We need an AC servo motor for robot and machine-tool axes, some of them vertical. It needs a brake that holds the axis when the power is off, a resolver for the drive and a 2,048-line, 5 V incremental encoder for the controller. Ratings are 3.2 N m at standstill, 9.6 N m peak and 850 W at 3,000 rpm from a 400 V inverter, with no fan, in 40 °C air. The brake runs on 24 V and must hold at least 4 N m. The motor should also turn smoothly at crawling speed. We expect 5,000 a year, and I'd like a works cost near 400 euros without cable plugs.

It bolts to the usual 90 mm square servo face: 80 j6 pilot, 3 high, and four 7 mm holes on a 100 circle. Fitters put M6 x 25 screws in from the motor side. The shaft end is 14 k6 x 30 with a 5 mm key and an M5 end thread. Belts pull 370 N across the middle of it, and couplings push 70 N inward. Customers have M23 cables: 8-pin power coming from the front, 12-pin resolver and 17-pin encoder from the rear. With the cables on, it has to be IP64. Keep it within 350 mm behind the mounting face (rear cable plugs not counted), 110 wide and 145 tall with plugs, and under 8.5 kg. Service must be able to take out the brake or feedback without cutting a winding lead.

We're a normal motor works: winding room, paint line, presses, grinders, lathes and milling machines. Around us are forges, moulders, sheet-metal firms, extruders, hardening shops, and foundries for sand, gravity and pressure work. Bearings, connectors, brakes and feedback units come from the trade.

**Design reasoning**

**Torque inside a 90 mm frame**

I start with the active length. A closed motor without a fan can carry about 10 kPa of shear at the air gap continuously. With a gap radius of 21.25 mm and a stack of 115 mm, 3.2 N m needs 3.2 / (2π × 0.02125² × 0.115) = 9.8 kPa. A 90 mm stack of the same section would need 12.5 kPa, and copper heat per millimetre would rise by 63%. The brief allows length more freely than width, so I take the long stack.

The rotor has six poles of surface neodymium magnets, 3 mm thick, under a 0.3 mm glass bandage. It is 42 mm across in a 43 mm bore. The stator has 18 slots and nine coils of 40 turns, three coils to a phase in star. I estimate 1.64 mWb a pole, still to be tested. At 150 Hz that gives 4.44 × 150 × 120 × 0.00164 × 0.958 = 125.6 V a phase, 217 V between lines, which suits the 400 V inverter. It also gives 1.2 N m an ampere, or about 1.08 with warm magnets: 3 A at standstill and 9 A at peak.

With 18 slots and six poles, the rotor would cog every 20°. Skewed slots would cure it, but would twist every liner and make the coils harder to draw in. I keep the slots straight and step the magnets instead: four rings, each turned 5° from the last. The core is four packs of 57 sheets, and each pack takes the same shaft key in a different notch. One sheet outline therefore gives the skew.

**Getting rid of the heat**

A coil holds 54 g of copper, so a phase is about 41 m of 0.75 wire, or 2.25 Ω hot. Three amperes make 3 × 9 × 2.25 = 61 W, and the brake adds 12 W. Over roughly 0.12 m² at 12 W/m²K that is a 51 K rise, so I expect the housing near 90 °C in 40 °C air. That burns a hand at a touch, so the warning label on the neck shows the hot-surface sign, and our manual asks for an open guard wherever people can reach the motor. Iron losses take their share at speed; I allow 2.7 N m at 3,000 rpm, which is about 850 W.

The housing could be a die-cast pot, but 155 mm at 1.5° draft changes the bore by 8 mm from end to end, all to be cut away. An extruded 6063-T6 tube has no draft and brings its fins free. Its diagonal ribs hold the M5 threads, and its flat top seats the power connector. The stator stack is ground to 78.1 and shrunk into a 78 bore. At the loosest fit 0.0755 mm remains; aluminium outgrows steel by 11.4 × 10⁻⁶ × 78 mm a kelvin, so grip lasts to about 105 °C. Retaining compound backs it up.

The other body pieces are A380 die castings. The five aluminium pieces weigh about 2.2 kg; in cast iron they would add some 3.7 kg and break the mass limit. Cost settles die casting against sand casting: even if four tools cost 100,000 euros, five years' output carries 4 euros a motor, and walls and bosses come nearly to size.

**Room for the fitter's screws**

A full-width body would block the M6 screws. I give the front shield a neck 85 mm across its flats and 81 mm across its diagonals. A 10 mm screw head on the 100 circle clears it by 4.5 mm, and 33 mm stay free between the flange and the heads of the shield's own screws, enough for a 25 mm screw with its head. Four slides in the die form the neck. The shield's own M5 screws share the 100 circle, so a key reaches them through the flange holes.

**One shaft, two bearings**

The brake could sit behind the rear bearing, but then its hub and armature would overhang. I put it between winding and bearing, so only the light feedback rotors hang on the tail. A 6203 sits in front and a 6202 at the rear, 216 mm apart. The belt pull acts 34.5 mm ahead of the front one, which sees 370 × (216.3 + 34.5) / 216.3 = 429 N. Its calculated life is (9,950 / 429)³ million turns, about 69,000 h at full speed, so grease will set the limit.

The rear bearing is fixed and the front one floats against a 70 N wave washer, since the housing can outgrow the shaft by about 0.17 mm between them. Inward thrust adds to the washer: 140 N on the rear shoulder, which is 3 mm thick. Picked shims set the end play and the brake's 0.2 mm gap.

The C45 shaft is weakest at the output keyway. Taking an 11 mm core there, 9.6 N m and the belt's bending give about 70 MPa combined. Doubled for the notch and taken as fully reversed, that is 140 MPa, against some 250 MPa of fatigue strength.

The bought brake holds 5 N m. Four M4 screws clamp it to a turned seat. At 2.8 N m each gives about 3.5 kN, so friction at 0.12 and 24 mm radius bears 40 N m.

**Two feedback units and five wires**

One deep rear casting could hold both resolver and encoder, but the resolver's claws would then lie 48 mm down instead of 14. I split it. The resolver is set in the open rear housing, then an encoder housing goes on with a dowel and four inner M3 screws of its own. It stays fast when the cover comes off. The same gasket serves both rear seams.

Upright connectors would break the height limit: 49 mm below the axis, 45 up to the seat and a 74 mm power plug already make 168, so all three are angled. The resolver and encoder connectors stand 28 mm apart sideways, and the resolver plug passes the encoder connector's column with nearly 6 mm between them.

Phase leads rise straight from the rear end turns into the power connector. Earth, the brake pair and the thermistor pair must cross to the rear housing. They pass a cast window above a wall that guards them from the armature, and end in a ring lug and two coded plugs. The resolver's six leads and the encoder's eight go to their own connectors.

O-rings seal both spigots and the connector seats; 1.5 mm cord in a 1.15 mm gland is squeezed 23%. The rear screws pass outside the O-ring, so copper rings go under their heads. The shaft seal is packed with grease, as a belt or coupling brings no oil.

**Building it and opening it again**

The wound stator drops into the warmed housing, guided by one pin. The rotor is built, balanced and pressed into the rear housing with its brake, whose gap is gauged first. A fixture guides this group into the stator against the magnets' pull. It stops 30 mm short while the leads go through the window. Then come the front shield, shaft seal, resolver, encoder housing, encoder and cover. Service goes the other way. The rear dowel has 0.3 mm play in all at 45.7 mm radius, so refitting can move the commutation angle by about 1° electrical. The resolver has no key and must come off before the brake can; its angle then has to be set anew.

**Against the brief**

- Standstill and peak torque, 850 W at 3,000 rpm, in 40 °C air: not shown yet; flux and temperature are to be tested. First the winding's rise over the housing has to be worked out, against the thermistors' 130 °C. At 3,000 rpm the lower torque frees only 19 W for iron and friction; if they take more, as 2 kg of M400-50A at 150 Hz well may, the stator needs thinner sheet.
- Smooth crawling: to be tested.
- Brake: rated 5 N m without power, released by 24 V. That 4 N m remain at 90 °C isn't shown; its maker must give the hot figure. It is below peak torque, so the motor can drive through it; it only holds.
- Resolver, 2,048-line encoder and M23 cables with their directions: met, but the encoder's heat limit has to be checked against the housing's 90 °C.
- Belt pull and thrust: met by calculation.
- Mounting holes, pilot, screw access and shaft end: met. A low limit of −0.009 would suit our lathe but miss j6 by 0.002 mm, so the pilot is finished to +0.012 / −0.007, by grinding if the lathe can't hold that, which adds machine time.
- IP64: to be tested, and only with a plug or cap on every connector.
- Size: met, 312 mm behind the face (350 allowed), 98 wide (110), 129 tall (145).
- Mass: met on estimate, 7.2 kg with two plugs, under 8.5.
- Service without cutting winding leads: met.
- Volume: the tooling suits 5,000 a year.
- Cost: not costed; before release, quotes and our hours must be added up against the 400 euros. Die castings, one extrusion, one gasket form and straight slots serve it.

Weak spots: the stator's grip has only some 15 K in hand at standstill and must be worked out again with the losses at speed, the front winding in its sleeve clears the shield by 0.5 mm a side, the rear gaskets have only 1.4 mm of metal to seal on beside the cover screws (if water gets in there, the castings' rooms need narrower corners), and the brake gap depends on careful shimming. Two of these could hurt someone. With tape alone the winding would lie 0.8 mm from the shield, and at 400 V it would need about 3 mm of air. So a sleeve of polyester film, two turns and 0.25 mm thick in all, goes round the tape and stands 4 mm out beyond it, and every motor passes a high-voltage test to earth. A gap shimmed too wide could drop a vertical axis, so each brake is shown at the works to hold its 5 N m without power, and our manual asks for the same test after every service.

design.py (build123d, millimetres) builds the pieces and their assembly, and ends with product, the parts list, where each made piece names the folder of its shop programs. Its other words: bodies: what moves as one, the first standing still; joins: how the copies of a body hold; joints: a tree, each at 0 in the pose drawn; after: joints that move first; stops: copies that meet at the end of a range; cables: drawn only; order: each copy with the way it comes from, and how far; show: about six seconds of the product at work; stands: false if it is held, hung or bolted down; mounted: what a wall, door or bench holds; part_of: the larger machine; in_place: wound, tied or threaded where it sits; carries: the load of its use; yearly: how many are made in a year; spec: the ratings, loads, sizes and flows of such a product; drives: what moves each axis; tolerances: datums, sizes and fits that matter, by piece. Part 1 of 3:

FILE: design.py
"""Brushless AC servo motor, 90 mm frame, 3.2 N m, with holding brake, resolver and encoder.

Pieces on the shaft's axis are built along z, which points to the shaft end; their y is the motor's top.
"""

from collections import namedtuple
from functools import cache
from math import acos, atan, cos, degrees, hypot, radians, sin, sqrt, tan, tanh

from build123d import *


# ---- Lengths, and stations along the axis from the flange's mounting face
SHIELD_L, HOUSING_L, REAR_L, CASE_L, COVER_L = 51, 155, 55, 34, 7
GASKET_T = 0.5
HOUSING_AT = -SHIELD_L
REAR_AT = HOUSING_AT - HOUSING_L
CASE_AT = REAR_AT - REAR_L - GASKET_T
COVER_AT = CASE_AT - CASE_L - GASKET_T

# ---- Common to the castings
STOCK = 0.5  # on machined faces
DRAFT = 1.5  # degrees, inside
BLEND, ROOT_R = 1.5, 0.8
LEAD_IN = 0.5
SPIGOT_PLAY = 0.04
DIAGONALS = (45, 135, 225, 315)

# ---- Threads: diameter, pitch; clearance holes
M2_5, M3, M3_5, M4, M5 = (2.5, 0.45), (3, 0.5), (3.5, 0.6), (4, 0.7), (5, 0.8)
M3_CLEAR, M3_5_CLEAR, M4_CLEAR, M5_CLEAR = 3.4, 3.9, 4.5, 5.5

# ---- Front shield; IEC 60072 flange FF100, IM B5
FRAME, CORNER_D, FLANGE_T, RIM_R = 90, 120, 7, 0.5
BOLT_CIRCLE, BOLT_HOLE = 100, 7
PILOT_D, PILOT_H, PILOT_BORE = 80, 3, 76
PILOT_BAND = [-0.007, 0.012]  # ISO 286 j6; ground if the lathe can't hold it
NECK_FLATS, NECK_DIAGONAL, PLATE_T = 85, 81, 5
SLIDE_DRAFT = 1.2
SHIELD_BORE, WEB_FRONT, WEB_BACK, SEAL_BOSS_D = 74, -5.5, -9.5, 36
SHIELD_BOSS_D, SHIELD_BOSS_END = 48, -26.5
SHIELD_RIBS, SHIELD_RIB_T, SHIELD_RIB_END = 6, 2.5, -19
SEAL_BOSS_AT = -1.5  # behind the shaft's shoulder, so that a hub of any size runs clear of it
LIP_BORE, SEAL_AT = 24, -10  # the shoulder behind the shaft seal

# ---- Joints of the housing with both shields
REGISTER_D, REGISTER_L, SPIGOT_L = 80, 5.5, 5
ORING_CORD, ORING_GROOVE_D, ORING_GROOVE_W, ORING_AT = 1.5, 77.7, 2, 2.5
REAR_SCREW_CIRCLE, BODY_THREAD_L = 90, 15
DOWEL_D, DOWEL_L, DOWEL_IN, DOWEL_SEAT, DOWEL_HOLE = 3, 8, 5, 2.98, 3.3
FRONT_DOWEL, REAR_DOWEL = (22, -40), (-22, -40)
DOWEL_HOLE_L, REAM_STOCK = DOWEL_L - DOWEL_IN + 0.5, 0.2

# ---- Ribbed housing
TUBE_D, LAND_W, RIB_W = 89, 53, 10.5
FIN_T, FIN_HEIGHTS = 1.8, (18, 25)
PROFILE_R = 0.5
PROFILE_BORE, SHOULDER_D = 75.5, 76.5

# ---- Rear castings: distances of the flats, facets and corners from the axis
FACET_ANGLE, FACET_R = 16, 4
REAR_FRONT, WIDEST, CASE_BACK = (47.8, 53.8, 59.7), (49, 54.5, 60.4), (48.5, 54, 59.9)
AXIS_H = WIDEST[0]
ROOM_FLATS, ROOM_DIAGONAL, ROOM_R = 89, 105, 6
SEAM_D, SEAM_L, SEAM_BORE, SEAM_PLAY = 90, 3, 84, 0.12  # spigots at the two rear seams
COVER_SCREW_SQUARE, COVER_THREAD_L = 79, 10
GASKET_INSET, GASKET_BORE = 0.1, SEAM_D + 0.6
CASE_SCREWS, CASE_DOWEL = [(i * 42, j * 28.5) for i in (1, -1) for j in (1, -1)], (-28.5, -42)  # hold the encoder housing from inside
CASE_BOSS_D, CASE_BOSS_BLEND, CASE_SPOT_D, CASE_THREAD_L = 6, 2.5, 6, 8

# ---- Rear housing
REAR_FLOOR = 5.5
CHAMBER_D, CHAMBER_OUTSIDE = 68, 74  # round the brake
BRAKE_SEAT, BRAKE_SEAT_D, BEARING_WALL = -22, 57.6, 5  # the brake is bolted flat on this seat
REAR_BOSS_D, SHOULDER_BORE, SHOULDER_T = 44, 30, 3
RESOLVER_RIM, RIM_PROUD = 3, 0.15  # the rim stands proud of the boss, so that the claws bear on it
BRAKE_SCREW_CIRCLE, BRAKE_SPOT_D = 48, 7.5
BRAKE_LEAD_CIRCLE, BRAKE_LEAD_ANGLE = 50, 270  # a hole of the spots' size passes the brake's socket, and the brake covers it
CLAMP_CIRCLE, CLAMP_ANGLES, CLAMP_BOSS_D, CLAMP_THREAD_L = 48, (90, 210, 330), 6.5, 5
HOLDER_ANGLE = 10  # a fourth boss, for the holder of the two lead sockets
EARTH_CIRCLE, EARTH_ANGLE, EARTH_BOSS_D, EARTH_THREAD_L = 56, 170, 8, 8.5  # behind the bearing wall
GUARD_AT, GUARD_T, GUARD_DRAFT = 29, 2, 1  # the chamber's flat top, between the leads and the turning armature
LEAD_WAY, LEAD_WAY_AT = (15, 5.6), 34.1  # the window above it, which passes plugs and earth lug
PAD_UNDERSIDE, PAD_RIB_W, PAD_R = 40.7, 5.5, 4

# ---- Encoder housing and cover
CASE_WALL, CASE_BORE = 3, 22
TETHER_CIRCLE, TETHER_BOSS_D, TETHER_SEAT, TETHER_THREAD_L = 62, 7, -18, 7
COVER_LIP, COVER_BEVEL, COVER_WALL = 2, 4.2, 2.5
NOTCH_FLOOR_D, NOTCH_MOUTH_D = 13.5, 19
FIELD_W, FIELD_H, FIELD_AT, FIELD_T = 53, 19, 31, 0.5  # raised lettering field

# ---- Elbow receptacles, M23 x 1, flange holes on a 19.8 square: across, height of the seat, station
POWER_ELBOW, RESOLVER_ELBOW, ENCODER_ELBOW = (0, FRAME / 2, -188), (13, 47.5, -220), (-15, 48, -280)
BASE_W, BASE_T, BASE_R, BASE_HOLES, BASE_HOLE = 25, 2.5, 2.6, 19.8, 2.7
COLUMN_W, COLUMN_FLAT, COLUMN_H, SCALLOP_R = 22, 10, 31, 12
BARREL_H, BARREL_NECK, BARREL_D, COLLAR_D = 19.5, 21, 22.5, 24
NECK_RELIEF_D = 5.4  # where the driver passes the barrel
COLLAR_AT, STEP_AT, THREAD_AT, MOUTH_AT = 14.5, 20, 23.5, 32
M23 = (23, 1)
SLEEVE_BORE = 20.5
ELBOW_BORE, INSERT_FROM, INSERT_TO, PIN_TIP = 16, 14, 22, 29
BASE_ORING_BORE, BASE_GROOVE_DEPTH = 18, 1.15
POWER_HOLE, SIGNAL_HOLE, ELBOW_THREAD_L = 16, 13, 4.2  # the tapped holes lie outside the O-ring, and are blind
SMALL_SCREW_L, SMALL_HEAD_D = 6, 4.5
NUT_AT = 17.5

# ---- Stator
SHEET_T, STATOR_SHEETS, STACK_AT = 0.5, 230, -60
STACK_L = STATOR_SHEETS * SHEET_T
STACK_END = STACK_AT - STACK_L
STATOR_D, STATOR_BORE, STATOR_SHRINK = 78, 43, 0.1  # the welded stack is ground to size; the housing keeps its grip up to 105 C at least
SLOTS, TOOTH_W, SLOT_R, SLOT_MOUTH, SLOT_TOP = 18, 3.9, 3.2, 2.2, 22.5
SLOT_PITCH = 360 / SLOTS
SLOT_CENTRE = (SLOT_R + TOOTH_W / 2) / sin(radians(SLOT_PITCH / 2))
WELD_NOTCHES, WELD_NOTCH_D = 6, 2
PIN_NOTCH_W, PIN_NOTCH_H, PIN_NOTCH_R = 3.3, 2.3, 0.3
STATOR_PIN_AT = STACK_END + 5  # goes in first, and guides the stack by its notch; the stack's length doesn't matter to it
LINER_T, LINER_CUFF, LINER_LEG, LINER_PLAY = 0.25, 2.5, 6.65, 0.02  # its legs end under the tooth tips
LINER_L = STACK_L + 2 * LINER_CUFF
WEDGE_T, WEDGE_LAP, WEDGE_CENTRE = 0.25, 2.5, 24.14  # a U that rests on the tooth tips, and laps the liner's legs on their inside
COIL_SPAN, BUNDLE_D, COIL_GATHER, ARCH_H, LAYERS = 3, 5.8, 3.5, 9.5, (32, 25.6)
LACING_D, LACING_ROOM = 0.6, (12.1, 8.2)
TAPE_W, TAPE_T = 19, 0.3
FILM_W, FILM_T = 23, 0.25  # the sleeve round the tape; it stands out beyond the end turns, to lengthen the way round its edge
SEPARATOR_T, SEPARATOR_WRAP, SEPARATOR_FROM = 0.18, 200, 96  # degrees round the bundle, and along the end turn
BEAD_D, BEAD_L, BEAD_SUNK, BEAD_AT, SENSED_COILS = 3, 6, 1, 80, (7, 8, 0)  # one thermistor bead in each phase

# ---- Rotor
POLES, MAGNET_RINGS, RING_SHEETS = 6, 4, 57
RING_L = RING_SHEETS * SHEET_T
CORE_L = MAGNET_RINGS * RING_L
CORE_AT = STACK_AT - (STACK_L - CORE_L) / 2
CORE_END = CORE_AT - CORE_L
SKEW_STEP = SLOT_PITCH / MAGNET_RINGS
ROTOR_D, BANDAGE_T, MAGNET_T, MAGNET_ARC, GLUE_T = 42, 0.3, 3, 50, 0.05
MAGNET_L = RING_L - SHEET_T  # the die stacks a pack to the nearest sheet, and no magnet may reach the next pack's nibs
CORE_D = ROTOR_D - 2 * (BANDAGE_T + MAGNET_T + GLUE_T)
CORE_BORE, CORE_PRESS, NIB_W, NIB_H = 23, 0.08, 2.8, 0.6
PEG_D, PEG_H, PEG_PRESS, PEG_CIRCLE, PEG_ANGLES = 2, 0.25, 0.02, 29.5, (30, 120, 210, 300)  # half-sheared; they lock the sheets into packs in the die
CORE_NOTCH_W, CORE_NOTCH_TO, CORE_NOTCH_R = 4.1, 13.3, 0.3
CORE_NOTCHES = [360 * pole / POLES - SKEW_STEP * (k - 1) for k, pole in enumerate((0, 1, 3, 4))]  # each pack takes the key in the next notch, which sets the skew
PACK_TURNS = [90 - angle for angle in CORE_NOTCHES]
CORE_COLLAR_D, CORE_COLLAR_T, CORE_LEAD = 26, 2, 1.2  # the packs are pressed against this collar of the shaft
BALANCE_D, BALANCE_BORE, BALANCE_T, BALANCE_PRESS = 39, 22, 7, 0.06  # H7 on x6, which stays tight on a hot rotor
BALANCE_RECESS_D, BALANCE_RECESS_L = 27, 1.9  # goes over the collar or the key's end

# ---- Bearings (bore, outside, width, over the inner ring), seal and springs
FRONT_BEARING, FRONT_BEARING_AT = (17, 40, 12, 24.4), -13.5  # 6203
REAR_BEARING = (15, 35, 11, 21.4)  # 6202
SEAL_OD, SEAL_W, SEAL_LEAD, SEAL_PRESS = 30, 7, 1.2, 0.2
WAVE_OD, WAVE_ID, WAVE_T, WAVE_H, WAVE_PRESS = 39.6, 33.2, 0.5, 1.9, 0.2
CLIP_T, CLIP_GROOVE_D, CLIP_GROOVE_W = 1, 14.3, 1.1  # DIN 471
# DIN 988 shims, each picked from 0.1 to 0.5 after measuring. The cap shim leaves the outer ring 0 to 0.05 of end play under the brake's pilot.
# The hub shim sets the brake's gap with the wave washer's 70 N on the bearing; its twin fills the rest of the way to the circlip.
SHIM_T = 0.3
CAP_SHIM, HUB_SHIM = (35, 25, SHIM_T), (21, 15, SHIM_T)
SEAT_FIT, SLIP_FIT, BORE_FIT = 0.01, 0.02, 0.01  # k6; f6; H6
SEAT_BAND, BORE_BAND = [-0.009, 0.002], [-0.01, 0.006]  # ISO 286 k6 and H6, from the sizes as drawn

# ---- Brake, resolver and encoder
BRAKE_D, BRAKE_L, BRAKE_BORE, BRAKE_PILOT_L = 56, 22, 26, 2
ARMATURE_T, BRAKE_GAP, BRAKE_SPRING_T = 3.5, 0.2, 0.3
HUB_D, HUB_FLANGE_D, HUB_FLANGE_T, HUB_END = 24, 46, 3, 33
BRAKE_AT = REAR_AT + BRAKE_SEAT
REAR_BEARING_AT = BRAKE_AT - BRAKE_PILOT_L - SHIM_T
REAR_BEARING_END = REAR_BEARING_AT - REAR_BEARING[2]
CLIP_AT = REAR_BEARING_END - SHIM_T
RESOLVER_SEAT = REAR_BEARING_END - REAR_AT - SHOULDER_T
REAR_BOSS_END = RESOLVER_SEAT - RESOLVER_RIM + RIM_PROUD
RESOLVER_D, RESOLVER_BODY_D, RESOLVER_L, RESOLVER_BORE = 37, 34, 16, 10
RESOLVER_AT = REAR_AT + RESOLVER_SEAT
CLAMP_W, CLAMP_T, CLAMP_REACH, CLAMP_R, CLAMP_HOLE = 8, 2, 6.7, 1, 2.9
ENCODER_D, ENCODER_L, ENCODER_BORE, BOARD_T = 48, 21, 8, 1.6
ENCODER_AT = CASE_AT - 6.5
TETHER_T, TETHER_W, TETHER_SPAN, TETHER_LEAF, TETHER_PAD = 0.2, 8, 50, 14, 3
ENCODER_SOCKET, ENCODER_FLOOR = 17, 4

# ---- Shaft; end to IEC 60072, 14 k6 x 30, key DIN 6885
SHAFT_END_D, SHAFT_END_L, SHAFT_D = 14, 30, 21
END_SHOULDER_D, END_SHOULDER_L = 16.5, 1  # the hub's seat, and the cone behind it that leads the seal on
KEY_W, KEY_DEPTH, KEY_L, BRAKE_KEY_L = 5, 3, 20, 16
KEY_PRESS = 0.03  # P9
KEY_AT, BRAKE_KEY_AT = SHAFT_END_L / 2, BRAKE_AT + HUB_END - 12
CORE_KEY_W, CORE_KEY_DEPTH, CORE_KEY_L, CORE_KEY_LEAD = 4, 2.5, 110, 1.5
CORE_KEY_AT = CORE_AT + CORE_KEY_LEAD - CORE_KEY_L / 2  # its end meets a pack before the knurl does
RING_SEAT_L, SHAFT_HOLE_L = 9, 12.5
CORE_SEAT_D = CORE_BORE + CORE_PRESS  # over the knurl
NUT_THREAD, NUT_H, NUT_RELIEF_D = (10, 0.75), 5, 8.8
RESOLVER_SHOULDER = RESOLVER_AT - 0.5
NUT_SEAT = RESOLVER_SHOULDER - RESOLVER_L
NUT_RELIEF = (NUT_SEAT + 1, NUT_SEAT + 2.5)
TAIL_AT, TAIL_END = NUT_SEAT - NUT_H - 1, ENCODER_AT - ENCODER_SOCKET

# ---- Labels: length, width
LABEL_T, LABEL_R = 0.1, 2
WARNING_LABEL, WARNING_AT = (26, 17), -22
STOCK_LABEL, STOCK_LABEL_AT = (37, 13), (-15.5, -237.5)
RATING_PLATE = (44, 36)


# ================================================================ helpers
def polar(radius, angle):
    return radius * cos(radians(angle)), radius * sin(radians(angle))


def on_circle(diameter, angles=DIAGONALS):
    return [polar(diameter / 2, a) for a in angles]


def on_square(side, x=0, y=0):
    return [(x + i * side / 2, y + j * side / 2) for i, j in ((1, 1), (-1, 1), (-1, -1), (1, -1))]


def drafted(depth, angle=DRAFT):
    """What a diameter gains or loses by draft over this depth."""
    return 2 * abs(depth) * tan(radians(angle))


def half_section(*points):
    """A section to revolve about z, from (diameter, z) or (diameter, z, corner radius)."""
    with BuildSketch(Plane.XZ) as section:
        Polygon(*[(p[0] / 2, p[1]) for p in points], align=None)
        for d, z, radius in (p for p in points if len(p) == 3):
            fillet(section.vertices().sort_by_distance((d / 2, z, 0))[0], radius)
    return section.sketch


def ring(outside, bore, z0, z1):
    return half_section((bore, z0), (outside, z0), (outside, z1), (bore, z1))


def octagon(flats, diagonal, z, radius=0):
    with BuildSketch(Plane.XY.offset(z)) as section:
        Rectangle(flats, flats)
        Rectangle(diagonal, diagonal, rotation=45, mode=Mode.INTERSECT)
        if radius:
            fillet(section.vertices(), radius)
    return section.sketch


def faceted_points(distances, inset=0):
    """The sixteen corners of the rear castings' outline."""
    flat, facet, corner = (d - inset for d in distances)
    c, s = polar(1, FACET_ANGLE)
    crease = (facet - flat * c) / s
    x = (facet - corner * sqrt(2) * s) / (c - s)
    y = corner * sqrt(2) - x
    quarter = [(flat, crease), (x, y), (y, x), (crease, flat)]
    return [p for turn in (lambda a, b: (a, b), lambda a, b: (-b, a), lambda a, b: (-a, -b), lambda a, b: (b, -a)) for p in (turn(*q) for q in quarter)]


def faceted(distances, z, inset=0):
    with BuildSketch(Plane.XY.offset(z)) as section:
        Polygon(*faceted_points(distances, inset), align=None)
        fillet(section.vertices(), FACET_R)
    return section.sketch


def discs(diameter, places, plane):
    with BuildSketch(plane) as circles:
        with Locations(*places):
            Circle(diameter / 2)
    return circles.sketch


def drill_depth(thread, length):
    return length + 3 * thread[1]


def blind_holes(diameter, length, places, plane, core_d=None, core_l=None):
    """Holes that go in against the plane's normal: a thread or reamed bore, and the drill's hole and point under it."""
    core_d, core_l = core_d or diameter, core_l or length
    under = [(core_d, -length), (core_d, -core_l)] if core_l > length else []
    with BuildPart() as hole:
        revolve(half_section((0, 1), (diameter, 1), (diameter, -length), *under, (0, -core_l - core_d / 2 * tan(radians(20)))))
    return [plane * Pos(*p) * hole.part for p in places]


def tapped_holes(thread, length, places, plane):
    return blind_holes(thread[0], length, places, plane, thread[0] - thread[1], drill_depth(thread, length))


def front_face(z):
    return Plane.XY.offset(z)


def back_face(z):
    """Looks rearward; its y is the piece's -y."""
    return Plane((0, 0, z), x_dir=(1, 0, 0), z_dir=(0, 0, -1))


def top_face(elbow, station):
    """The seat of an elbow on the piece that starts at this station; its y is the piece's -z."""
    across, height, at = elbow
    return Plane((across, height, at - station), x_dir=(1, 0, 0), z_dir=(0, 1, 0))


def flipped(places):
    return [(x, -y) for x, y in places]


def spigot_outline(way, face):
    """From the joint face to the end of a shield's spigot, with its O-ring groove."""
    d, near, far = REGISTER_D - SPIGOT_PLAY, ORING_AT - ORING_GROOVE_W / 2, ORING_AT + ORING_GROOVE_W / 2
    steps = [(d, 0), (d, near), (ORING_GROOVE_D, near), (ORING_GROOVE_D, far), (d, far), (d, SPIGOT_L - LEAD_IN), (d - 2 * LEAD_IN, SPIGOT_L)]
    return [(a, face + way * b) for a, b in steps]


# ================================================================ body castings and housing
def frame_outline(z):
    with BuildSketch(Plane.XY.offset(z)) as outline:
        Rectangle(FRAME, FRAME)
        Circle(CORNER_D / 2, mode=Mode.INTERSECT)
    return outline.sketch


def neck_faces(across):
    """Heights of the flange's back and the plate's front, which lean toward the rim by the slides' draft."""
    rise = (FRAME - across) / 2 * tan(radians(SLIDE_DRAFT))
    return -FLANGE_T - rise, -SHIELD_L + PLATE_T + rise


@cache
def front_shield_casting():
    nose, back, end = PILOT_H + STOCK, -SHIELD_L - STOCK, -SHIELD_L - SPIGOT_L - STOCK
    wide, narrow = CORNER_D + 10, FRAME / 2
    boss_end, wave_seat = SHIELD_BOSS_END - STOCK, FRONT_BEARING_AT + WAVE_H - STOCK
    bearing, seal, lip = FRONT_BEARING[1] - 2 * STOCK, SEAL_OD - 2 * STOCK, LIP_BORE - 2 * STOCK
    with BuildPart() as waist:  # what one slide takes out, drawn along +x
        with BuildSketch(Plane.XZ):
            Polygon(*[(d / 2, neck_faces(d)[k]) for d, k in ((narrow, 0), (wide, 0), (wide, 1), (narrow, 1))], align=None)
        extrude(amount=wide / 2, both=True)
        extrude(octagon(NECK_FLATS, NECK_DIAGONAL, 0), amount=back, mode=Mode.SUBTRACT)
        fillet([e for e in waist.edges() if hypot(e.center().X, e.center().Y) < FRAME / 2 and e.bounding_box().size.Z < 1], BLEND)
        with BuildSketch():
            Rectangle(wide, wide, rotation=-45, align=(Align.MIN, Align.MIN))
        extrude(amount=back, mode=Mode.INTERSECT)
    with BuildPart() as casting:
        extrude(frame_outline(STOCK), amount=back - STOCK)
        with PolarLocations(0, 4):
            add(waist.part, mode=Mode.SUBTRACT)
        rims = [face for face in casting.faces() if abs(face.normal_at().Z) < 1e-6 and face.bounding_box().size.Z < FLANGE_T + 1]
        fillet([e for face in rims for e in face.edges() if back + 1 < e.center().Z < 0 and e.bounding_box().size.Z < 1], RIM_R)
        pilot, spigot = PILOT_D + 2 * STOCK, REGISTER_D + 2 * STOCK
        revolve(half_section((0, 0), (pilot + 3, 0), (pilot + 3, STOCK), (pilot + 0.4, STOCK, ROOT_R), (pilot, nose), (0, nose)))
        revolve(half_section((0, back + 1), (spigot + 3, back + 1), (spigot + 3, back), (spigot + 0.4, back, ROOT_R), (spigot, end), (0, end)))
        revolve(half_section((0, nose), (PILOT_BORE, nose), (PILOT_BORE - drafted(nose - WEB_FRONT, 3), WEB_FRONT, BLEND), (SEAL_BOSS_D + drafted(WEB_FRONT - SEAL_BOSS_AT, 5), WEB_FRONT, BLEND),
                             (SEAL_BOSS_D, SEAL_BOSS_AT, 1), (seal, SEAL_BOSS_AT), (seal - drafted(SEAL_AT - SEAL_BOSS_AT, 2), SEAL_AT + STOCK, ROOT_R), (lip, SEAL_AT + STOCK), (lip - 0.3, wave_seat), (0, wave_seat)),
                mode=Mode.SUBTRACT)
        revolve(half_section(
            (0, end), (SHIELD_BORE, end), (SHIELD_BORE - drafted(end - WEB_BACK), WEB_BACK, BLEND),
            (SHIELD_BOSS_D + drafted(boss_end - WEB_BACK, 2), WEB_BACK, BLEND), (SHIELD_BOSS_D, boss_end, 1), (bearing, boss_end),
            (bearing - drafted(boss_end - wave_seat), wave_seat, ROOT_R), (0, wave_seat)), mode=Mode.SUBTRACT)
        with BuildSketch(Plane.XY.offset(WEB_BACK + 1)):
            with PolarLocations((SHIELD_BOSS_D + SHIELD_BORE) / 4, SHIELD_RIBS):
                Rectangle((SHIELD_BORE - SHIELD_BOSS_D) / 2 + 3, SHIELD_RIB_T + drafted(SHIELD_RIB_END - WEB_BACK, 2))
        extrude(amount=WEB_BACK - SHIELD_RIB_END + 1, dir=(0, 0, -1), taper=2)
        fillet([e for e in casting.edges(Select.NEW) if e.center().Z > SHIELD_RIB_END + 0.1], ROOT_R)
    return casting.part


def front_shield_bores():
    """The seal's bore, then the floating bearing's seat, from the front."""
    wave_seat, bearing = FRONT_BEARING_AT + WAVE_H, FRONT_BEARING[1] + BORE_FIT
    return ([(SEAL_OD + 2 * LEAD_IN, SEAL_BOSS_AT), (SEAL_OD, SEAL_BOSS_AT - SEAL_LEAD), (SEAL_OD, SEAL_AT), (LIP_BORE, SEAL_AT)],
            [(LIP_BORE, wave_seat), (bearing, wave_seat), (bearing, SHIELD_BOSS_END + LEAD_IN), (bearing + 2 * LEAD_IN, SHIELD_BOSS_END)])


def make_front_shield():
    beyond, end = CORNER_D + 10, -SHIELD_L - SPIGOT_L
    seal, bearing = front_shield_bores()
    with BuildPart() as shield:
        add(front_shield_casting())
        revolve(half_section((beyond, 0), (PILOT_D, 0), (PILOT_D, PILOT_H - LEAD_IN), (PILOT_D - 2 * LEAD_IN, PILOT_H), (PILOT_BORE - 4, PILOT_H),
                             (PILOT_BORE - 4, PILOT_H + 1), (beyond, PILOT_H + 1)), mode=Mode.SUBTRACT)
        revolve(half_section((beyond, -SHIELD_L), *spigot_outline(-1, -SHIELD_L), (0, end), (0, end - 1), (beyond, end - 1)), mode=Mode.SUBTRACT)
        revolve(half_section((0, SEAL_BOSS_AT), *seal, *bearing, (SHIELD_BOSS_D + 2, SHIELD_BOSS_END), (SHIELD_BOSS_D + 2, SHIELD_BOSS_END - 1),
                             (0, SHIELD_BOSS_END - 1)), mode=Mode.SUBTRACT)
        extrude(discs(BOLT_HOLE, on_circle(BOLT_CIRCLE), front_face(0)), amount=-2 * FLANGE_T, mode=Mode.SUBTRACT)
        extrude(discs(M5_CLEAR, on_circle(BOLT_CIRCLE), front_face(-SHIELD_L)), amount=2 * PLATE_T, mode=Mode.SUBTRACT)
        add(blind_holes(DOWEL_HOLE, DOWEL_HOLE_L, flipped([FRONT_DOWEL]), back_face(-SHIELD_L)), mode=Mode.SUBTRACT)
    return shield.part


@cache
def housing_profile():
    with BuildSketch() as profile:
        Circle(TUBE_D / 2)
        Rectangle(LAND_W, FRAME)
        for angle in DIAGONALS[:2]:
            Rectangle(CORNER_D + 10, RIB_W, rotation=angle)
        with Locations(*[(0, side * h) for h in FIN_HEIGHTS for side in (1, -1)]):
            Rectangle(FRAME, FIN_T)
        add(frame_outline(0), mode=Mode.INTERSECT)
        fillet(profile.vertices(), PROFILE_R)
        Circle(PROFILE_BORE / 2, mode=Mode.SUBTRACT)
    return profile.sketch


def housing_bores():
    """Front register, the stator's shoulder and seat, and rear register."""
    mouth, shoulder, back = REGISTER_D + 2 * LEAD_IN, STACK_AT - HOUSING_AT, -HOUSING_L
    return [(mouth, 0), (REGISTER_D, -2 * LEAD_IN), (REGISTER_D, -REGISTER_L), (SHOULDER_D, -REGISTER_L), (SHOULDER_D, shoulder), (STATOR_D, shoulder),
            (STATOR_D, back + REGISTER_L + 2 * LEAD_IN), (STATOR_D + 2 * LEAD_IN, back + REGISTER_L), (REGISTER_D, back + REGISTER_L),
            (REGISTER_D, back + 2 * LEAD_IN), (mouth, back)]


def make_housing():
    seat = top_face(POWER_ELBOW, HOUSING_AT)
    with BuildPart() as housing:
        extrude(housing_profile(), amount=-HOUSING_L)
        revolve(half_section((0, 0), *housing_bores(), (0, -HOUSING_L)), mode=Mode.SUBTRACT)
        add(tapped_holes(M5, BODY_THREAD_L, on_circle(BOLT_CIRCLE), front_face(0)), mode=Mode.SUBTRACT)
        add(tapped_holes(M5, BODY_THREAD_L, on_circle(REAR_SCREW_CIRCLE), back_face(-HOUSING_L)), mode=Mode.SUBTRACT)
        for place, face in (([FRONT_DOWEL], front_face(0)), (flipped([REAR_DOWEL]), back_face(-HOUSING_L))):
            add(blind_holes(DOWEL_SEAT, DOWEL_IN, place, face, DOWEL_D - REAM_STOCK, DOWEL_IN + 1), mode=Mode.SUBTRACT)
        extrude(discs(POWER_HOLE, [(0, 0)], seat), amount=-10, mode=Mode.SUBTRACT)
        add(tapped_holes(M2_5, ELBOW_THREAD_L, on_square(BASE_HOLES), seat), mode=Mode.SUBTRACT)
        extrude(discs(DOWEL_SEAT, [(0, STATOR_PIN_AT - HOUSING_AT)], Plane.XZ.offset(FRAME / 2)), amount=-DOWEL_L, mode=Mode.SUBTRACT)
    return housing.part


def cast_room(mouth, floor, elbow, pad_end, bosses=()):
    """The room that the rear core leaves in a casting, with two ribs under the elbow's screws, and bosses up its walls."""
    with BuildPart() as room:
        with BuildSketch(front_face(mouth)):
            add(octagon(ROOM_FLATS, ROOM_DIAGONAL, 0, ROOM_R))
            if bosses:
                for x, y in bosses:
                    SlotCenterPoint((1.1 * x, 1.1 * y), (x, y), CASE_BOSS_D, mode=Mode.SUBTRACT)
                offset(amount=-CASE_BOSS_BLEND)  # in and out again: this blends the bosses into the walls
                offset(amount=CASE_BOSS_BLEND)
        extrude(amount=floor - mouth, taper=DRAFT)
        fillet(room.edges().group_by(Axis.Z)[-1], ROOT_R)
        with BuildSketch(Plane.XY.offset(pad_end)):
            with Locations(*[(elbow[0] + side * BASE_HOLES / 2, PAD_UNDERSIDE + 5) for side in (1, -1)]):
                RectangleRounded(PAD_RIB_W, 10, BLEND)
        extrude(amount=floor - pad_end + 1, taper=-1, mode=Mode.SUBTRACT)
        fillet(room.edges(Select.NEW), 0.6)
    return room.part


def above(*points):
    """All that lies above a line of (y, z), across the motor."""
    with BuildPart() as block:
        with BuildSketch(Plane.YZ):
            Polygon(*points, (FRAME, points[-1][1]), (FRAME, points[0][1]), align=None)
        extrude(amount=FRAME / 2, both=True)
    return block.part


@cache
def rear_housing_casting():
    back, nose, floor = -REAR_L - STOCK, SPIGOT_L + STOCK, -REAR_FLOOR
    wall_front, wall_back, boss_end = BRAKE_SEAT - STOCK, BRAKE_SEAT - BEARING_WALL, REAR_BOSS_END - STOCK
    shoulder, seat = REAR_BEARING_END - REAR_AT + STOCK, RESOLVER_SEAT - STOCK
    spigot, bearing, throat, resolver = REGISTER_D + 2 * STOCK, REAR_BEARING[1] - 2 * STOCK, SHOULDER_BORE - 2 * STOCK, RESOLVER_D - 2 * STOCK
    guard_back = GUARD_AT + GUARD_T
    with BuildPart() as shell:  # spigot, the wall round the brake, and the bearing's boss
        revolve(half_section((0, nose), (spigot, nose), (spigot + 0.4, STOCK, ROOT_R), (spigot + 3, STOCK), (spigot + 3, floor), (CHAMBER_OUTSIDE + drafted(wall_back - floor), floor, BLEND),
                             (CHAMBER_OUTSIDE, wall_back, 3), (REAR_BOSS_D + drafted(boss_end - wall_back, 2), wall_back, BLEND), (REAR_BOSS_D, boss_end), (0, boss_end)))
        add(above((guard_back + drafted(wall_back - floor) / 2, floor), (guard_back, wall_back)), mode=Mode.SUBTRACT)
    with BuildPart() as chamber:
        revolve(half_section(
            (0, nose), (CHAMBER_D, nose), (CHAMBER_D - drafted(nose - wall_front), wall_front, 1), (BRAKE_D + 1.5, wall_front), (BRAKE_D, BRAKE_SEAT + STOCK),
            (bearing, BRAKE_SEAT + STOCK), (bearing - drafted(shoulder - BRAKE_SEAT), shoulder, ROOT_R), (throat, shoulder), (throat - 0.3, seat),
            (resolver - 0.3, seat, ROOT_R), (resolver, boss_end), (0, boss_end)))
        add(above((GUARD_AT + drafted(nose - wall_front, GUARD_DRAFT) / 2, nose), (GUARD_AT, wall_front)), mode=Mode.SUBTRACT)
    with BuildPart() as casting:
        loft([faceted(REAR_FRONT, STOCK), faceted(WIDEST, back)], ruled=True)
        add(cast_room(back, floor, RESOLVER_ELBOW, RESOLVER_ELBOW[2] - REAR_AT - 15, [*CASE_SCREWS, CASE_DOWEL]), mode=Mode.SUBTRACT)
        add(shell.part)
        with BuildSketch(Plane.XY.offset(boss_end)):
            for circle, angle, d in (*[(CLAMP_CIRCLE, a, CLAMP_BOSS_D) for a in (*CLAMP_ANGLES, HOLDER_ANGLE)], (EARTH_CIRCLE, EARTH_ANGLE, EARTH_BOSS_D)):
                reach = (circle - REAR_BOSS_D) / 2 + 1
                with PolarLocations((circle - reach) / 2, 1, angle):
                    SlotCenterToCenter(reach, d)
        extrude(amount=wall_back - boss_end + 1, taper=-2)
        fillet([e for e in casting.edges(Select.NEW) if e.center().Z > boss_end + 0.1], ROOT_R)
        add(chamber.part, mode=Mode.SUBTRACT)
        with BuildSketch(front_face(nose)):
            with Locations((0, LEAD_WAY_AT)):
                SlotOverall(*LEAD_WAY)
        extrude(amount=nose - floor, dir=(0, 0, -1), taper=DRAFT, mode=Mode.SUBTRACT)
        extrude(discs(M4[0] - 1, on_circle(EARTH_CIRCLE, [EARTH_ANGLE]), front_face(boss_end)), amount=EARTH_THREAD_L, taper=DRAFT, mode=Mode.SUBTRACT)
    return casting.part


def rear_housing_bores():
    """The fixed bearing's seat and shoulder, then the resolver's seat, from the front."""
    bearing, shoulder, seat = REAR_BEARING[1] + BORE_FIT, REAR_BEARING_END - REAR_AT, RESOLVER_SEAT
    return ([(bearing + 2 * LEAD_IN, BRAKE_SEAT), (bearing, BRAKE_SEAT - LEAD_IN), (bearing, shoulder), (SHOULDER_BORE, shoulder)],
            [(SHOULDER_BORE, seat), (RESOLVER_D, seat), (RESOLVER_D, REAR_BOSS_END + LEAD_IN), (RESOLVER_D + 2 * LEAD_IN, REAR_BOSS_END)])


def seam_register(back):
    return [(SEAM_D, back + SEAM_L), (SEAM_D, back + LEAD_IN), (SEAM_D + 2 * LEAD_IN, back)]


def pad_outline(elbow, station, width, length, across=0, along=0):
    with BuildSketch(top_face(elbow, station)) as pad:
        with Locations((across, along)):
            RectangleRounded(width, length, PAD_R)
    return pad.sketch


REAR_PAD, CASE_PAD = (40, 40, 5, -5), (29, 29)  # milled seats of the signal elbows: width, length, offsets


def make_rear_housing():
    beyond, seat = CORNER_D + 10, top_face(RESOLVER_ELBOW, REAR_AT)
    bearing, resolver = rear_housing_bores()
    with BuildPart() as housing:
        add(rear_housing_casting())
        revolve(half_section((beyond, 0), *spigot_outline(1, 0), (0, SPIGOT_L), (0, SPIGOT_L + 1), (beyond, SPIGOT_L + 1)), mode=Mode.SUBTRACT)
        revolve(half_section((0, BRAKE_SEAT + 1), (BRAKE_SEAT_D, BRAKE_SEAT + 1), (BRAKE_SEAT_D, BRAKE_SEAT), *bearing, *resolver,
                             (CHAMBER_D, REAR_BOSS_END), (CHAMBER_D, REAR_BOSS_END - 1), (0, REAR_BOSS_END - 1)), mode=Mode.SUBTRACT)
        revolve(half_section((0, -REAR_L + SEAM_L), *seam_register(-REAR_L), (beyond, -REAR_L), (beyond, -REAR_L - 1), (0, -REAR_L - 1)), mode=Mode.SUBTRACT)
        extrude(discs(M5_CLEAR, on_circle(REAR_SCREW_CIRCLE), front_face(0)), amount=-REAR_FLOOR, mode=Mode.SUBTRACT)
        add(blind_holes(DOWEL_HOLE, DOWEL_HOLE_L, [REAR_DOWEL], front_face(0)), mode=Mode.SUBTRACT)
        add(tapped_holes(M4, EARTH_THREAD_L, flipped(on_circle(EARTH_CIRCLE, [EARTH_ANGLE])), back_face(REAR_BOSS_END)), mode=Mode.SUBTRACT)
        wall = front_face(BRAKE_SEAT - BEARING_WALL)
        extrude(discs(M4_CLEAR, on_circle(BRAKE_SCREW_CIRCLE), wall), amount=BEARING_WALL, mode=Mode.SUBTRACT)
        extrude(discs(BRAKE_SPOT_D, on_circle(BRAKE_SCREW_CIRCLE), wall), amount=-15, mode=Mode.SUBTRACT)
        extrude(discs(BRAKE_SPOT_D, on_circle(BRAKE_LEAD_CIRCLE, [BRAKE_LEAD_ANGLE]), front_face(BRAKE_SEAT)), amount=REAR_BOSS_END - BRAKE_SEAT, mode=Mode.SUBTRACT)
        add(tapped_holes(M2_5, CLAMP_THREAD_L, flipped(on_circle(CLAMP_CIRCLE, (*CLAMP_ANGLES, HOLDER_ANGLE))), back_face(REAR_BOSS_END)), mode=Mode.SUBTRACT)
        add(tapped_holes(M3, CASE_THREAD_L, CASE_SCREWS, back_face(-REAR_L)), mode=Mode.SUBTRACT)
        add(blind_holes(DOWEL_SEAT, DOWEL_IN, flipped([CASE_DOWEL]), back_face(-REAR_L), DOWEL_D - REAM_STOCK, DOWEL_IN + 1), mode=Mode.SUBTRACT)
        add(tapped_holes(M3_5, COVER_THREAD_L, on_square(COVER_SCREW_SQUARE), back_face(-REAR_L)), mode=Mode.SUBTRACT)
        extrude(pad_outline(RESOLVER_ELBOW, REAR_AT, *REAR_PAD), amount=2, mode=Mode.SUBTRACT)
        extrude(discs(SIGNAL_HOLE, [(0, 0)], seat), amount=-8, mode=Mode.SUBTRACT)
        add(tapped_holes(M2_5, ELBOW_THREAD_L, on_square(BASE_HOLES), seat), mode=Mode.SUBTRACT)
    return housing.part


@cache
def encoder_housing_casting():
    back, nose, spigot = -CASE_L - STOCK, SEAM_L + STOCK, SEAM_D + 2 * STOCK
    with BuildPart() as casting:
        loft([faceted(WIDEST, STOCK), faceted(CASE_BACK, back)], ruled=True)
        add(cast_room(back, -CASE_WALL, ENCODER_ELBOW, -CASE_L + SEAM_L - STOCK), mode=Mode.SUBTRACT)
        revolve(half_section((SEAM_BORE - 4, 0), (spigot + 3, 0), (spigot + 3, STOCK), (spigot + 0.3, STOCK, ROOT_R), (spigot, nose), (SEAM_BORE, nose),
                             (SEAM_BORE - 0.6, STOCK, ROOT_R), (SEAM_BORE - 4, STOCK)))
        revolve(half_section((0, STOCK), (CASE_BORE, STOCK), (CASE_BORE + 0.4, -CASE_WALL), (0, -CASE_WALL)), mode=Mode.SUBTRACT)
        extrude(discs(TETHER_BOSS_D, on_circle(TETHER_CIRCLE, (0, 180)), front_face(TETHER_SEAT - STOCK)), amount=-TETHER_SEAT - CASE_WALL + 1, taper=-2)
        fillet(casting.edges(Select.NEW), ROOT_R)
    return casting.part


def seam_spigot():
    d = SEAM_D - SEAM_PLAY
    return [(d, 0), (d, SEAM_L - LEAD_IN), (d - 2 * LEAD_IN, SEAM_L)]


def make_encoder_housing():
    beyond, seat, bosses = CORNER_D + 10, top_face(ENCODER_ELBOW, CASE_AT), on_circle(TETHER_CIRCLE, (0, 180))
    with BuildPart() as housing:
        add(encoder_housing_casting())
        revolve(half_section((beyond, 0), *seam_spigot(), (0, SEAM_L), (0, SEAM_L + 1), (beyond, SEAM_L + 1)), mode=Mode.SUBTRACT)
        revolve(half_section((0, -CASE_L + SEAM_L), *seam_register(-CASE_L), (beyond, -CASE_L), (beyond, -CASE_L - 1), (0, -CASE_L - 1)), mode=Mode.SUBTRACT)
        extrude(discs(M3_5_CLEAR, on_square(COVER_SCREW_SQUARE), front_face(0)), amount=-CASE_L, mode=Mode.SUBTRACT)
        extrude(discs(TETHER_BOSS_D + 2, bosses, front_face(TETHER_SEAT)), amount=-1, mode=Mode.SUBTRACT)
        add(tapped_holes(M3, TETHER_THREAD_L, bosses, back_face(TETHER_SEAT)), mode=Mode.SUBTRACT)
        extrude(discs(CASE_SPOT_D, [*CASE_SCREWS, CASE_DOWEL], front_face(-CASE_WALL)), amount=-CASE_L, mode=Mode.SUBTRACT)
        extrude(discs(M3_CLEAR, CASE_SCREWS, front_face(0)), amount=-CASE_WALL, mode=Mode.SUBTRACT)
        extrude(discs(DOWEL_HOLE, [CASE_DOWEL], front_face(0)), amount=-CASE_WALL, mode=Mode.SUBTRACT)
        extrude(pad_outline(ENCODER_ELBOW, CASE_AT, *CASE_PAD), amount=2, mode=Mode.SUBTRACT)
        extrude(discs(SIGNAL_HOLE, [(0, 0)], seat), amount=-9, mode=Mode.SUBTRACT)
        add(tapped_holes(M2_5, ELBOW_THREAD_L, on_square(BASE_HOLES), seat), mode=Mode.SUBTRACT)
    return housing.part


def make_cover():
    spigot, screws = SEAM_D - 0.4, on_square(COVER_SCREW_SQUARE)
    with BuildPart() as notch:
        revolve(half_section((0, -COVER_LIP), (NOTCH_FLOOR_D, -COVER_LIP, ROOT_R), (NOTCH_MOUTH_D, -COVER_L), (0, -COVER_L)))
    with BuildPart() as cover:
        loft([faceted(CASE_BACK, 0), faceted(CASE_BACK, -COVER_LIP, 0.1), faceted(CASE_BACK, -COVER_L, COVER_BEVEL)], ruled=True)
        with Locations(*screws):
            add(notch.part, mode=Mode.SUBTRACT)
        with BuildSketch(back_face(-COVER_L)):
            with Locations((0, -FIELD_AT)):
                RectangleRounded(FIELD_W, FIELD_H, 0.5)
        extrude(amount=FIELD_T, taper=10)
        revolve(half_section((0, -1), (spigot + 2, -1), (spigot + 2, 0), (spigot, 0, 0.5), (spigot - 0.2, SEAM_L - LEAD_IN), (spigot - 0.2 - 2 * LEAD_IN, SEAM_L), (0, SEAM_L)))
        revolve(half_section((0, SEAM_L), (SEAM_BORE, SEAM_L), (SEAM_BORE - drafted(COVER_L, 4), -COVER_L + COVER_WALL, 2), (0, -COVER_L + COVER_WALL)), mode=Mode.SUBTRACT)
        extrude(discs(M3_5_CLEAR, screws, front_face(-COVER_LIP)), amount=COVER_LIP, taper=-2, mode=Mode.SUBTRACT)
    return cover.part


def make_gasket():
    with BuildPart() as gasket:
        with BuildSketch():
            add(faceted(CASE_BACK, 0, GASKET_INSET))
            Circle(GASKET_BORE / 2, mode=Mode.SUBTRACT)
            with PolarLocations(COVER_SCREW_SQUARE / sqrt(2) + 5, 4, 45):
                SlotCenterToCenter(10, M3_5_CLEAR, mode=Mode.SUBTRACT)  # open to the corner
            with Locations(*CASE_SCREWS, CASE_DOWEL):
                Circle(M3_CLEAR / 2, mode=Mode.SUBTRACT)
        extrude(amount=GASKET_T)
    return gasket.part


def make_label(size):
    with BuildPart() as label:
        with BuildSketch():
            RectangleRounded(*size, LABEL_R)
        extrude(amount=LABEL_T)
    return label.part


def make_warning_label():
    return make_label(WARNING_LABEL)


def make_stock_label():
    return make_label(STOCK_LABEL)


def make_rating_plate():
    return make_label(RATING_PLATE)


# ================================================================ stator
def slot_half(x, inset):
    """Half the width between the parallel teeth, less a lining."""
    return x * tan(radians(SLOT_PITCH / 2)) - (TOOTH_W / 2 + inset) / cos(radians(SLOT_PITCH / 2))


def slot_outline(inset, top, z=0, crown=0):
    """The slot on +x, less a lining: a round bottom, flanks that run on through the (x, inset) of top, and a flat end, or one arched out to crown."""
    radius, (c, s) = SLOT_R - inset, polar(1, SLOT_PITCH / 2)
    flank = [(SLOT_CENTRE - radius * s, radius * c), *[(x, slot_half(x, lining)) for x, lining in top]]
    with BuildSketch(Plane.XY.offset(z)) as slot:
        with BuildLine():
            Polyline(*flank)
            Polyline(*flipped(flank))
            if crown:
                ThreePointArc(flank[-1], (crown, 0), flipped(flank)[-1])
            else:
                Line(flank[-1], flipped(flank)[-1])
            ThreePointArc(flipped(flank)[0], (SLOT_CENTRE + radius, 0), flank[0])
        make_face()
    return slot.sketch


def make_stator_lamination():
    slot, outside = slot_outline(0, [(SLOT_TOP, 0)]), (STATOR_D + STATOR_SHRINK) / 2
    with BuildPart() as lamination:
        with BuildSketch():
            Circle(outside)
            Circle(STATOR_BORE / 2, mode=Mode.SUBTRACT)
            with PolarLocations(0, SLOTS):
                add(slot, mode=Mode.SUBTRACT)
            with PolarLocations(SLOT_TOP, SLOTS):
                Rectangle(4, SLOT_MOUTH, mode=Mode.SUBTRACT)
            with PolarLocations(outside, WELD_NOTCHES, SLOT_PITCH / 2):
                Circle(WELD_NOTCH_D / 2, mode=Mode.SUBTRACT)
            with Locations((0, -STATOR_D / 2)):
                RectangleRounded(PIN_NOTCH_W, 2 * PIN_NOTCH_H, PIN_NOTCH_R, mode=Mode.SUBTRACT)
        extrude(amount=SHEET_T)
    return lamination.part


LINED = LINER_PLAY + LINER_T
WEDGE_R = slot_half(WEDGE_CENTRE, LINED) * cos(radians(SLOT_PITCH / 2))


def folded_film(outer, thickness, leg, way):
    """A U about the origin, whose legs lie along the slot's flanks: toward the bore (way -1) or away from it (1)."""
    inner, lean = outer - thickness, SLOT_PITCH / 2
    with BuildSketch() as section:
        Circle(outer)
        Circle(inner, mode=Mode.SUBTRACT)
        Polygon((0, 0), *[polar(2 * outer, a) for a in ((-90 - lean, -30, 30, 90 + lean) if way > 0 else (90 + lean, 180, -90 - lean))], align=None, mode=Mode.SUBTRACT)
        for side in (1, -1):
            with Locations(Pos(*polar((outer + inner) / 2, side * (90 + lean))) * Rot(0, 0, side * lean)):
                Rectangle(leg, thickness, align=(Align.MIN if way > 0 else Align.MAX, Align.CENTER))
    return section.sketch


def make_slot_liner():
    with BuildPart() as liner:
        extrude(folded_film(SLOT_R - LINER_PLAY, LINER_T, LINER_LEG, -1), amount=-LINER_L)
    return liner.part


def make_slot_wedge():
    with BuildPart() as wedge:
        extrude(folded_film(WEDGE_R, WEDGE_T, WEDGE_LAP, 1), amount=-LINER_L)
    return wedge.part


def end_turn_point(angle):
    """Along an end turn, from the outer layer (0) over its nose (90) to the inner layer (180)."""
    c, s = polar(1, angle)
    radius = sum(LAYERS) / 2 + (LAYERS[0] - LAYERS[1]) / 2 * tanh(2.5 * c) / tanh(2.5)
    return Vector(*polar(radius, COIL_SPAN * SLOT_PITCH * (1 - c) / 2), LINER_CUFF + 0.5 + COIL_GATHER + ARCH_H * s)


def end_turn_plane(angle):
    """Square to the end turn there; its x points away from the motor's axis."""
    point, way = end_turn_point(angle), (end_turn_point(angle + 0.01) - end_turn_point(angle - 0.01)).normalized()
    out = Vector(point.X, point.Y)
    return Plane(point, x_dir=out - way * out.dot(way), z_dir=way)


@cache
def end_turn():
    points = [end_turn_point(a) for a in range(0, 181, 10)]
    with BuildPart() as bundle:
        sweep(discs(BUNDLE_D, [(LAYERS[0], 0)], front_face(points[0].Z)), Edge.make_spline(points, [Vector(0, 0, 1), Vector(0, 0, -1)], scale=False))
    return bundle.part

def make_coil():
    """Forty turns as one bundle. Each end turn leaves in the outer layer and comes back in the inner, so the nine coils nest like a basket."""
    span, straight, lapped = COIL_SPAN * SLOT_PITCH, LINER_CUFF + 0.5, LINED + WEDGE_T
    root = WEDGE_CENTRE - (WEDGE_R - WEDGE_T) * sin(radians(SLOT_PITCH / 2))  # of the wedge's legs
    side = slot_outline(LINED, [(root + WEDGE_LAP + 1, LINED), (root + WEDGE_LAP, lapped), (root, lapped)], straight, WEDGE_CENTRE - WEDGE_R + WEDGE_T)
    with BuildPart() as end:
        for turn, point in ((0, end_turn_point(0)), (span, end_turn_point(180))):
            extrude(Rot(0, 0, turn) * side, amount=straight + STACK_L / 2, dir=(0, 0, -1))
            loft([Rot(0, 0, turn) * side, Rot(0, 0, turn) * discs(BUNDLE_D, [(hypot(point.X, point.Y), 0)], front_face(point.Z))])
        add(end_turn())
        mirror(about=Plane.XY.offset(-STACK_L / 2))
    return end.part


def make_phase_separator(rear=False):
    """Insulating paper, pressed round the inner half of an end turn, where the next phase's coil crosses it."""
    with BuildSketch() as section:
        Circle(BUNDLE_D / 2 + SEPARATOR_T)
        Circle(BUNDLE_D / 2, mode=Mode.SUBTRACT)
        Polygon((0, 0), polar(BUNDLE_D, SEPARATOR_WRAP / 2), (-2 * BUNDLE_D, 0), polar(BUNDLE_D, -SEPARATOR_WRAP / 2), align=None, mode=Mode.SUBTRACT)
    with BuildPart() as paper:
        loft([end_turn_plane(a) * section.sketch for a in range(SEPARATOR_FROM, 180, 5)])
        if rear:
            mirror(about=Plane.XY, mode=Mode.REPLACE)
    return paper.part


def make_lacing(room=LACING_ROOM):
    """One tie of the cord, round two end turns where they cross, or round an end turn and its thermistor."""
    radius = min(3, min(room) / 2 - 0.05)
    with BuildPart() as tie:
        with BuildSketch(Plane.XZ):
            RectangleRounded(*(v + 2 * LACING_D for v in room), radius + LACING_D)
            RectangleRounded(*room, radius, mode=Mode.SUBTRACT)
        extrude(amount=LACING_D / 2, both=True)
    return tie.part


def make_end_tape():
    """Round the front end turns, which come within 2 of the shield."""
    bore = sum(LAYERS) + LACING_ROOM[0] + 2 * LACING_D
    with BuildPart() as tape:
        revolve(ring(bore + 2 * TAPE_T, bore, 0, TAPE_W))
    return tape.part


def make_end_sleeve():
    """Insulating film round the tape, between the front end turns and the shield."""
    bore = sum(LAYERS) + LACING_ROOM[0] + 2 * LACING_D + 2 * TAPE_T
    with BuildPart() as sleeve:
        revolve(ring(bore + 2 * FILM_T, bore, 0, FILM_W))
    return sleeve.part


def rear_plane(plane):
    """Its mirror image at the rear end turns."""
    origin, x, z = (Vector(v.X, v.Y, -v.Z) for v in (plane.origin, plane.x_dir, plane.z_dir))
    return Plane(origin, x_dir=x, z_dir=z)


BEAD_PLANE = rear_plane(end_turn_plane(BEAD_AT))  # its y points away from the stack
BEAD_OFF = BEAD_SUNK - (BUNDLE_D + BEAD_D) / 2
BEAD_TIE_ROOM = (BUNDLE_D, BUNDLE_D + BEAD_D - BEAD_SUNK)


def make_thermistor():
    """One bead, bedded along the wires under a rear end turn's nose."""
    with BuildPart() as bead:
        extrude(discs(BEAD_D, [(0, BEAD_OFF)], BEAD_PLANE), amount=BEAD_L / 2, both=True)
        fillet(bead.edges().filter_by(GeomType.CIRCLE), 0.8)
        add(end_turn().mirror(Plane.XY), mode=Mode.SUBTRACT)
    return bead.part


# ================================================================ rotor
def shaft_front():
    """(diameter, z) from the shaft end to the core's collar."""
    end, journal, seat = SHAFT_END_D + SEAT_FIT, FRONT_BEARING[0] + SEAT_FIT, BALANCE_BORE + BALANCE_PRESS
    shoulder = FRONT_BEARING_AT - FRONT_BEARING[2]
    return [(end - 2 * LEAD_IN, SHAFT_END_L), (end, SHAFT_END_L - LEAD_IN), (end, 0), (END_SHOULDER_D, 0), (journal, -END_SHOULDER_L), (journal, shoulder), (SHAFT_D, shoulder),
            (SHAFT_D, CORE_AT + RING_SEAT_L + 1), (seat, CORE_AT + RING_SEAT_L), (seat, CORE_AT + CORE_LEAD), (CORE_SEAT_D - 0.3, CORE_AT + CORE_LEAD),
            (CORE_SEAT_D, CORE_AT), (CORE_SEAT_D, CORE_END), (CORE_COLLAR_D, CORE_END)]


def shaft_rear():
    """(diameter, z) from the tail to the core's collar."""
    tail, resolver, journal, seat = ENCODER_BORE - SLIP_FIT, RESOLVER_BORE - SLIP_FIT, REAR_BEARING[0] + SEAT_FIT, BALANCE_BORE + BALANCE_PRESS
    thread, hub = NUT_THREAD[0], BRAKE_AT + HUB_END
    return [(tail - 2 * LEAD_IN, TAIL_END), (tail, TAIL_END + LEAD_IN), (tail, TAIL_AT), (NUT_RELIEF_D, TAIL_AT), (thread, TAIL_AT + 0.6), (thread, NUT_RELIEF[0]),
            (resolver, NUT_RELIEF[1]), (resolver, RESOLVER_SHOULDER), (journal - 0.6, RESOLVER_SHOULDER), (journal, RESOLVER_SHOULDER + 0.3), (journal, hub), (SHAFT_D, hub),
            (SHAFT_D, CORE_END - RING_SEAT_L - 1), (seat, CORE_END - RING_SEAT_L), (seat, CORE_END - CORE_COLLAR_T), (CORE_COLLAR_D - 0.6, CORE_END - CORE_COLLAR_T),
            (CORE_COLLAR_D, CORE_END - CORE_COLLAR_T + 0.3)]


CENTRES = ((M5, 6.5, SHAFT_END_L), (M4, 5, TAIL_END))  # DIN 332 D: thread, mouth of the 60 degree cone, end face
Key = namedtuple("Key", "seat at length width depth")  # DIN 6885 A
OUTPUT_KEY, BRAKE_KEY = Key(SHAFT_END_D, KEY_AT, KEY_L, KEY_W, KEY_DEPTH), Key(REAR_BEARING[0], BRAKE_KEY_AT, BRAKE_KEY_L, KEY_W, KEY_DEPTH)
CORE_KEY = Key(CORE_BORE, CORE_KEY_AT, CORE_KEY_L, CORE_KEY_W, CORE_KEY_DEPTH)


def make_shaft():
    with BuildPart() as shaft:
        revolve(half_section((0, SHAFT_END_L), *shaft_front(), *shaft_rear()[::-1], (0, TAIL_END)))
        revolve(ring(SHAFT_D, NUT_RELIEF_D, *NUT_RELIEF), mode=Mode.SUBTRACT)
        revolve(ring(SHAFT_D, CLIP_GROOVE_D, CLIP_AT - CLIP_GROOVE_W, CLIP_AT), mode=Mode.SUBTRACT)
        for (thread, mouth, z), face, way in zip(CENTRES, (front_face, back_face), (-1, 1)):
            add(tapped_holes(thread, SHAFT_HOLE_L, [(0, 0)], face(z)), mode=Mode.SUBTRACT)
            revolve(half_section((0, z), (mouth, z), (0, z + way * mouth / 2 / tan(radians(30)))), mode=Mode.SUBTRACT)
        for key in (OUTPUT_KEY, CORE_KEY, BRAKE_KEY):
            with BuildSketch(key_plane(key)):
                SlotOverall(key.length, key.width - KEY_PRESS)
            extrude(amount=key.width, mode=Mode.SUBTRACT)
    return shaft.part


def key_plane(key):
    return Plane((0, key.seat / 2 - key.depth, key.at), x_dir=(0, 0, 1), z_dir=(0, 1, 0))


def rotor_outline():
    with BuildSketch() as outline:
        Circle(CORE_D / 2)
        with PolarLocations(CORE_D / 2, POLES, 180 / POLES):
            Rectangle(2 * NIB_H, NIB_W)  # they space the magnets
        Circle(CORE_BORE / 2, mode=Mode.SUBTRACT)
        for angle in CORE_NOTCHES:
            with PolarLocations(CORE_NOTCH_TO - CORE_NOTCH_W / 2, 1, angle):
                RectangleRounded(CORE_NOTCH_W, CORE_NOTCH_W, CORE_NOTCH_R, mode=Mode.SUBTRACT)
    return outline.sketch


def make_rotor_lamination():
    pegs = on_circle(PEG_CIRCLE, PEG_ANGLES)
    with BuildPart() as lamination:
        extrude(rotor_outline(), amount=SHEET_T)
        extrude(discs(PEG_D + PEG_PRESS, pegs, front_face(SHEET_T)), amount=PEG_H)
        extrude(discs(PEG_D, pegs, front_face(0)), amount=PEG_H, mode=Mode.SUBTRACT)
    return lamination.part


def make_rotor_end_lamination():
    """Ends a pack: it has holes for the next sheet's pegs, and none of its own."""
    with BuildPart() as lamination:
        extrude(rotor_outline(), amount=SHEET_T)
        extrude(discs(PEG_D, on_circle(PEG_CIRCLE, PEG_ANGLES), front_face(0)), amount=SHEET_T, mode=Mode.SUBTRACT)
    return lamination.part


def make_magnet():
    with BuildPart() as magnet:
        outside = ROTOR_D - 2 * BANDAGE_T
        revolve(Rot(0, 0, -MAGNET_ARC / 2) * ring(outside, outside - 2 * MAGNET_T, (RING_L - MAGNET_L) / 2, (RING_L + MAGNET_L) / 2), revolution_arc=MAGNET_ARC)
    return magnet.part


def make_bandage():
    with BuildPart() as bandage:
        revolve(ring(ROTOR_D, ROTOR_D - 2 * BANDAGE_T, -CORE_L, 0))
    return bandage.part


def balance_bore():
    """The recess and the lead-in of the press bore, from the core's side."""
    return [(BALANCE_RECESS_D, 0), (BALANCE_RECESS_D, BALANCE_RECESS_L), (BALANCE_BORE + 2 * LEAD_IN, BALANCE_RECESS_L), (BALANCE_BORE, BALANCE_RECESS_L + LEAD_IN)]


def make_balance_ring():
    c, t = LEAD_IN, BALANCE_T
    with BuildPart() as balance:
        revolve(half_section((BALANCE_D, 0), (BALANCE_D, t - c), (BALANCE_D - 2 * c, t), (BALANCE_BORE, t), *balance_bore()[::-1]))
    return balance.part


def make_resolver_clamp():
    with BuildPart() as clamp:
        with BuildSketch() as outline:
            Circle(CLAMP_W / 2)
            Rectangle(CLAMP_REACH, CLAMP_W, align=(Align.MAX, Align.CENTER))
            fillet(outline.vertices().group_by(Axis.X)[0], CLAMP_R)
            Circle(CLAMP_HOLE / 2, mode=Mode.SUBTRACT)
        extrude(amount=CLAMP_T)
    return clamp.part


# ================================================================ bought: standard parts
def ball_track(bearing, play=0):
    bore, outside, width, _ = bearing
    with BuildSketch(Plane.XZ) as track:
        with Locations(((bore + outside) / 4, width / 2)):
            Circle(0.15 * (outside - bore) + play)
    return track.sketch


def make_inner_ring(bearing):
    bore, _, width, over = bearing
    with BuildPart() as inner:
        revolve(half_section((bore + 0.6, 0), (over, 0), (over, width), (bore + 0.6, width), (bore, width - 0.3), (bore, 0.3)))
        revolve(ball_track(bearing, 0.04), mode=Mode.SUBTRACT)
    return inner.part
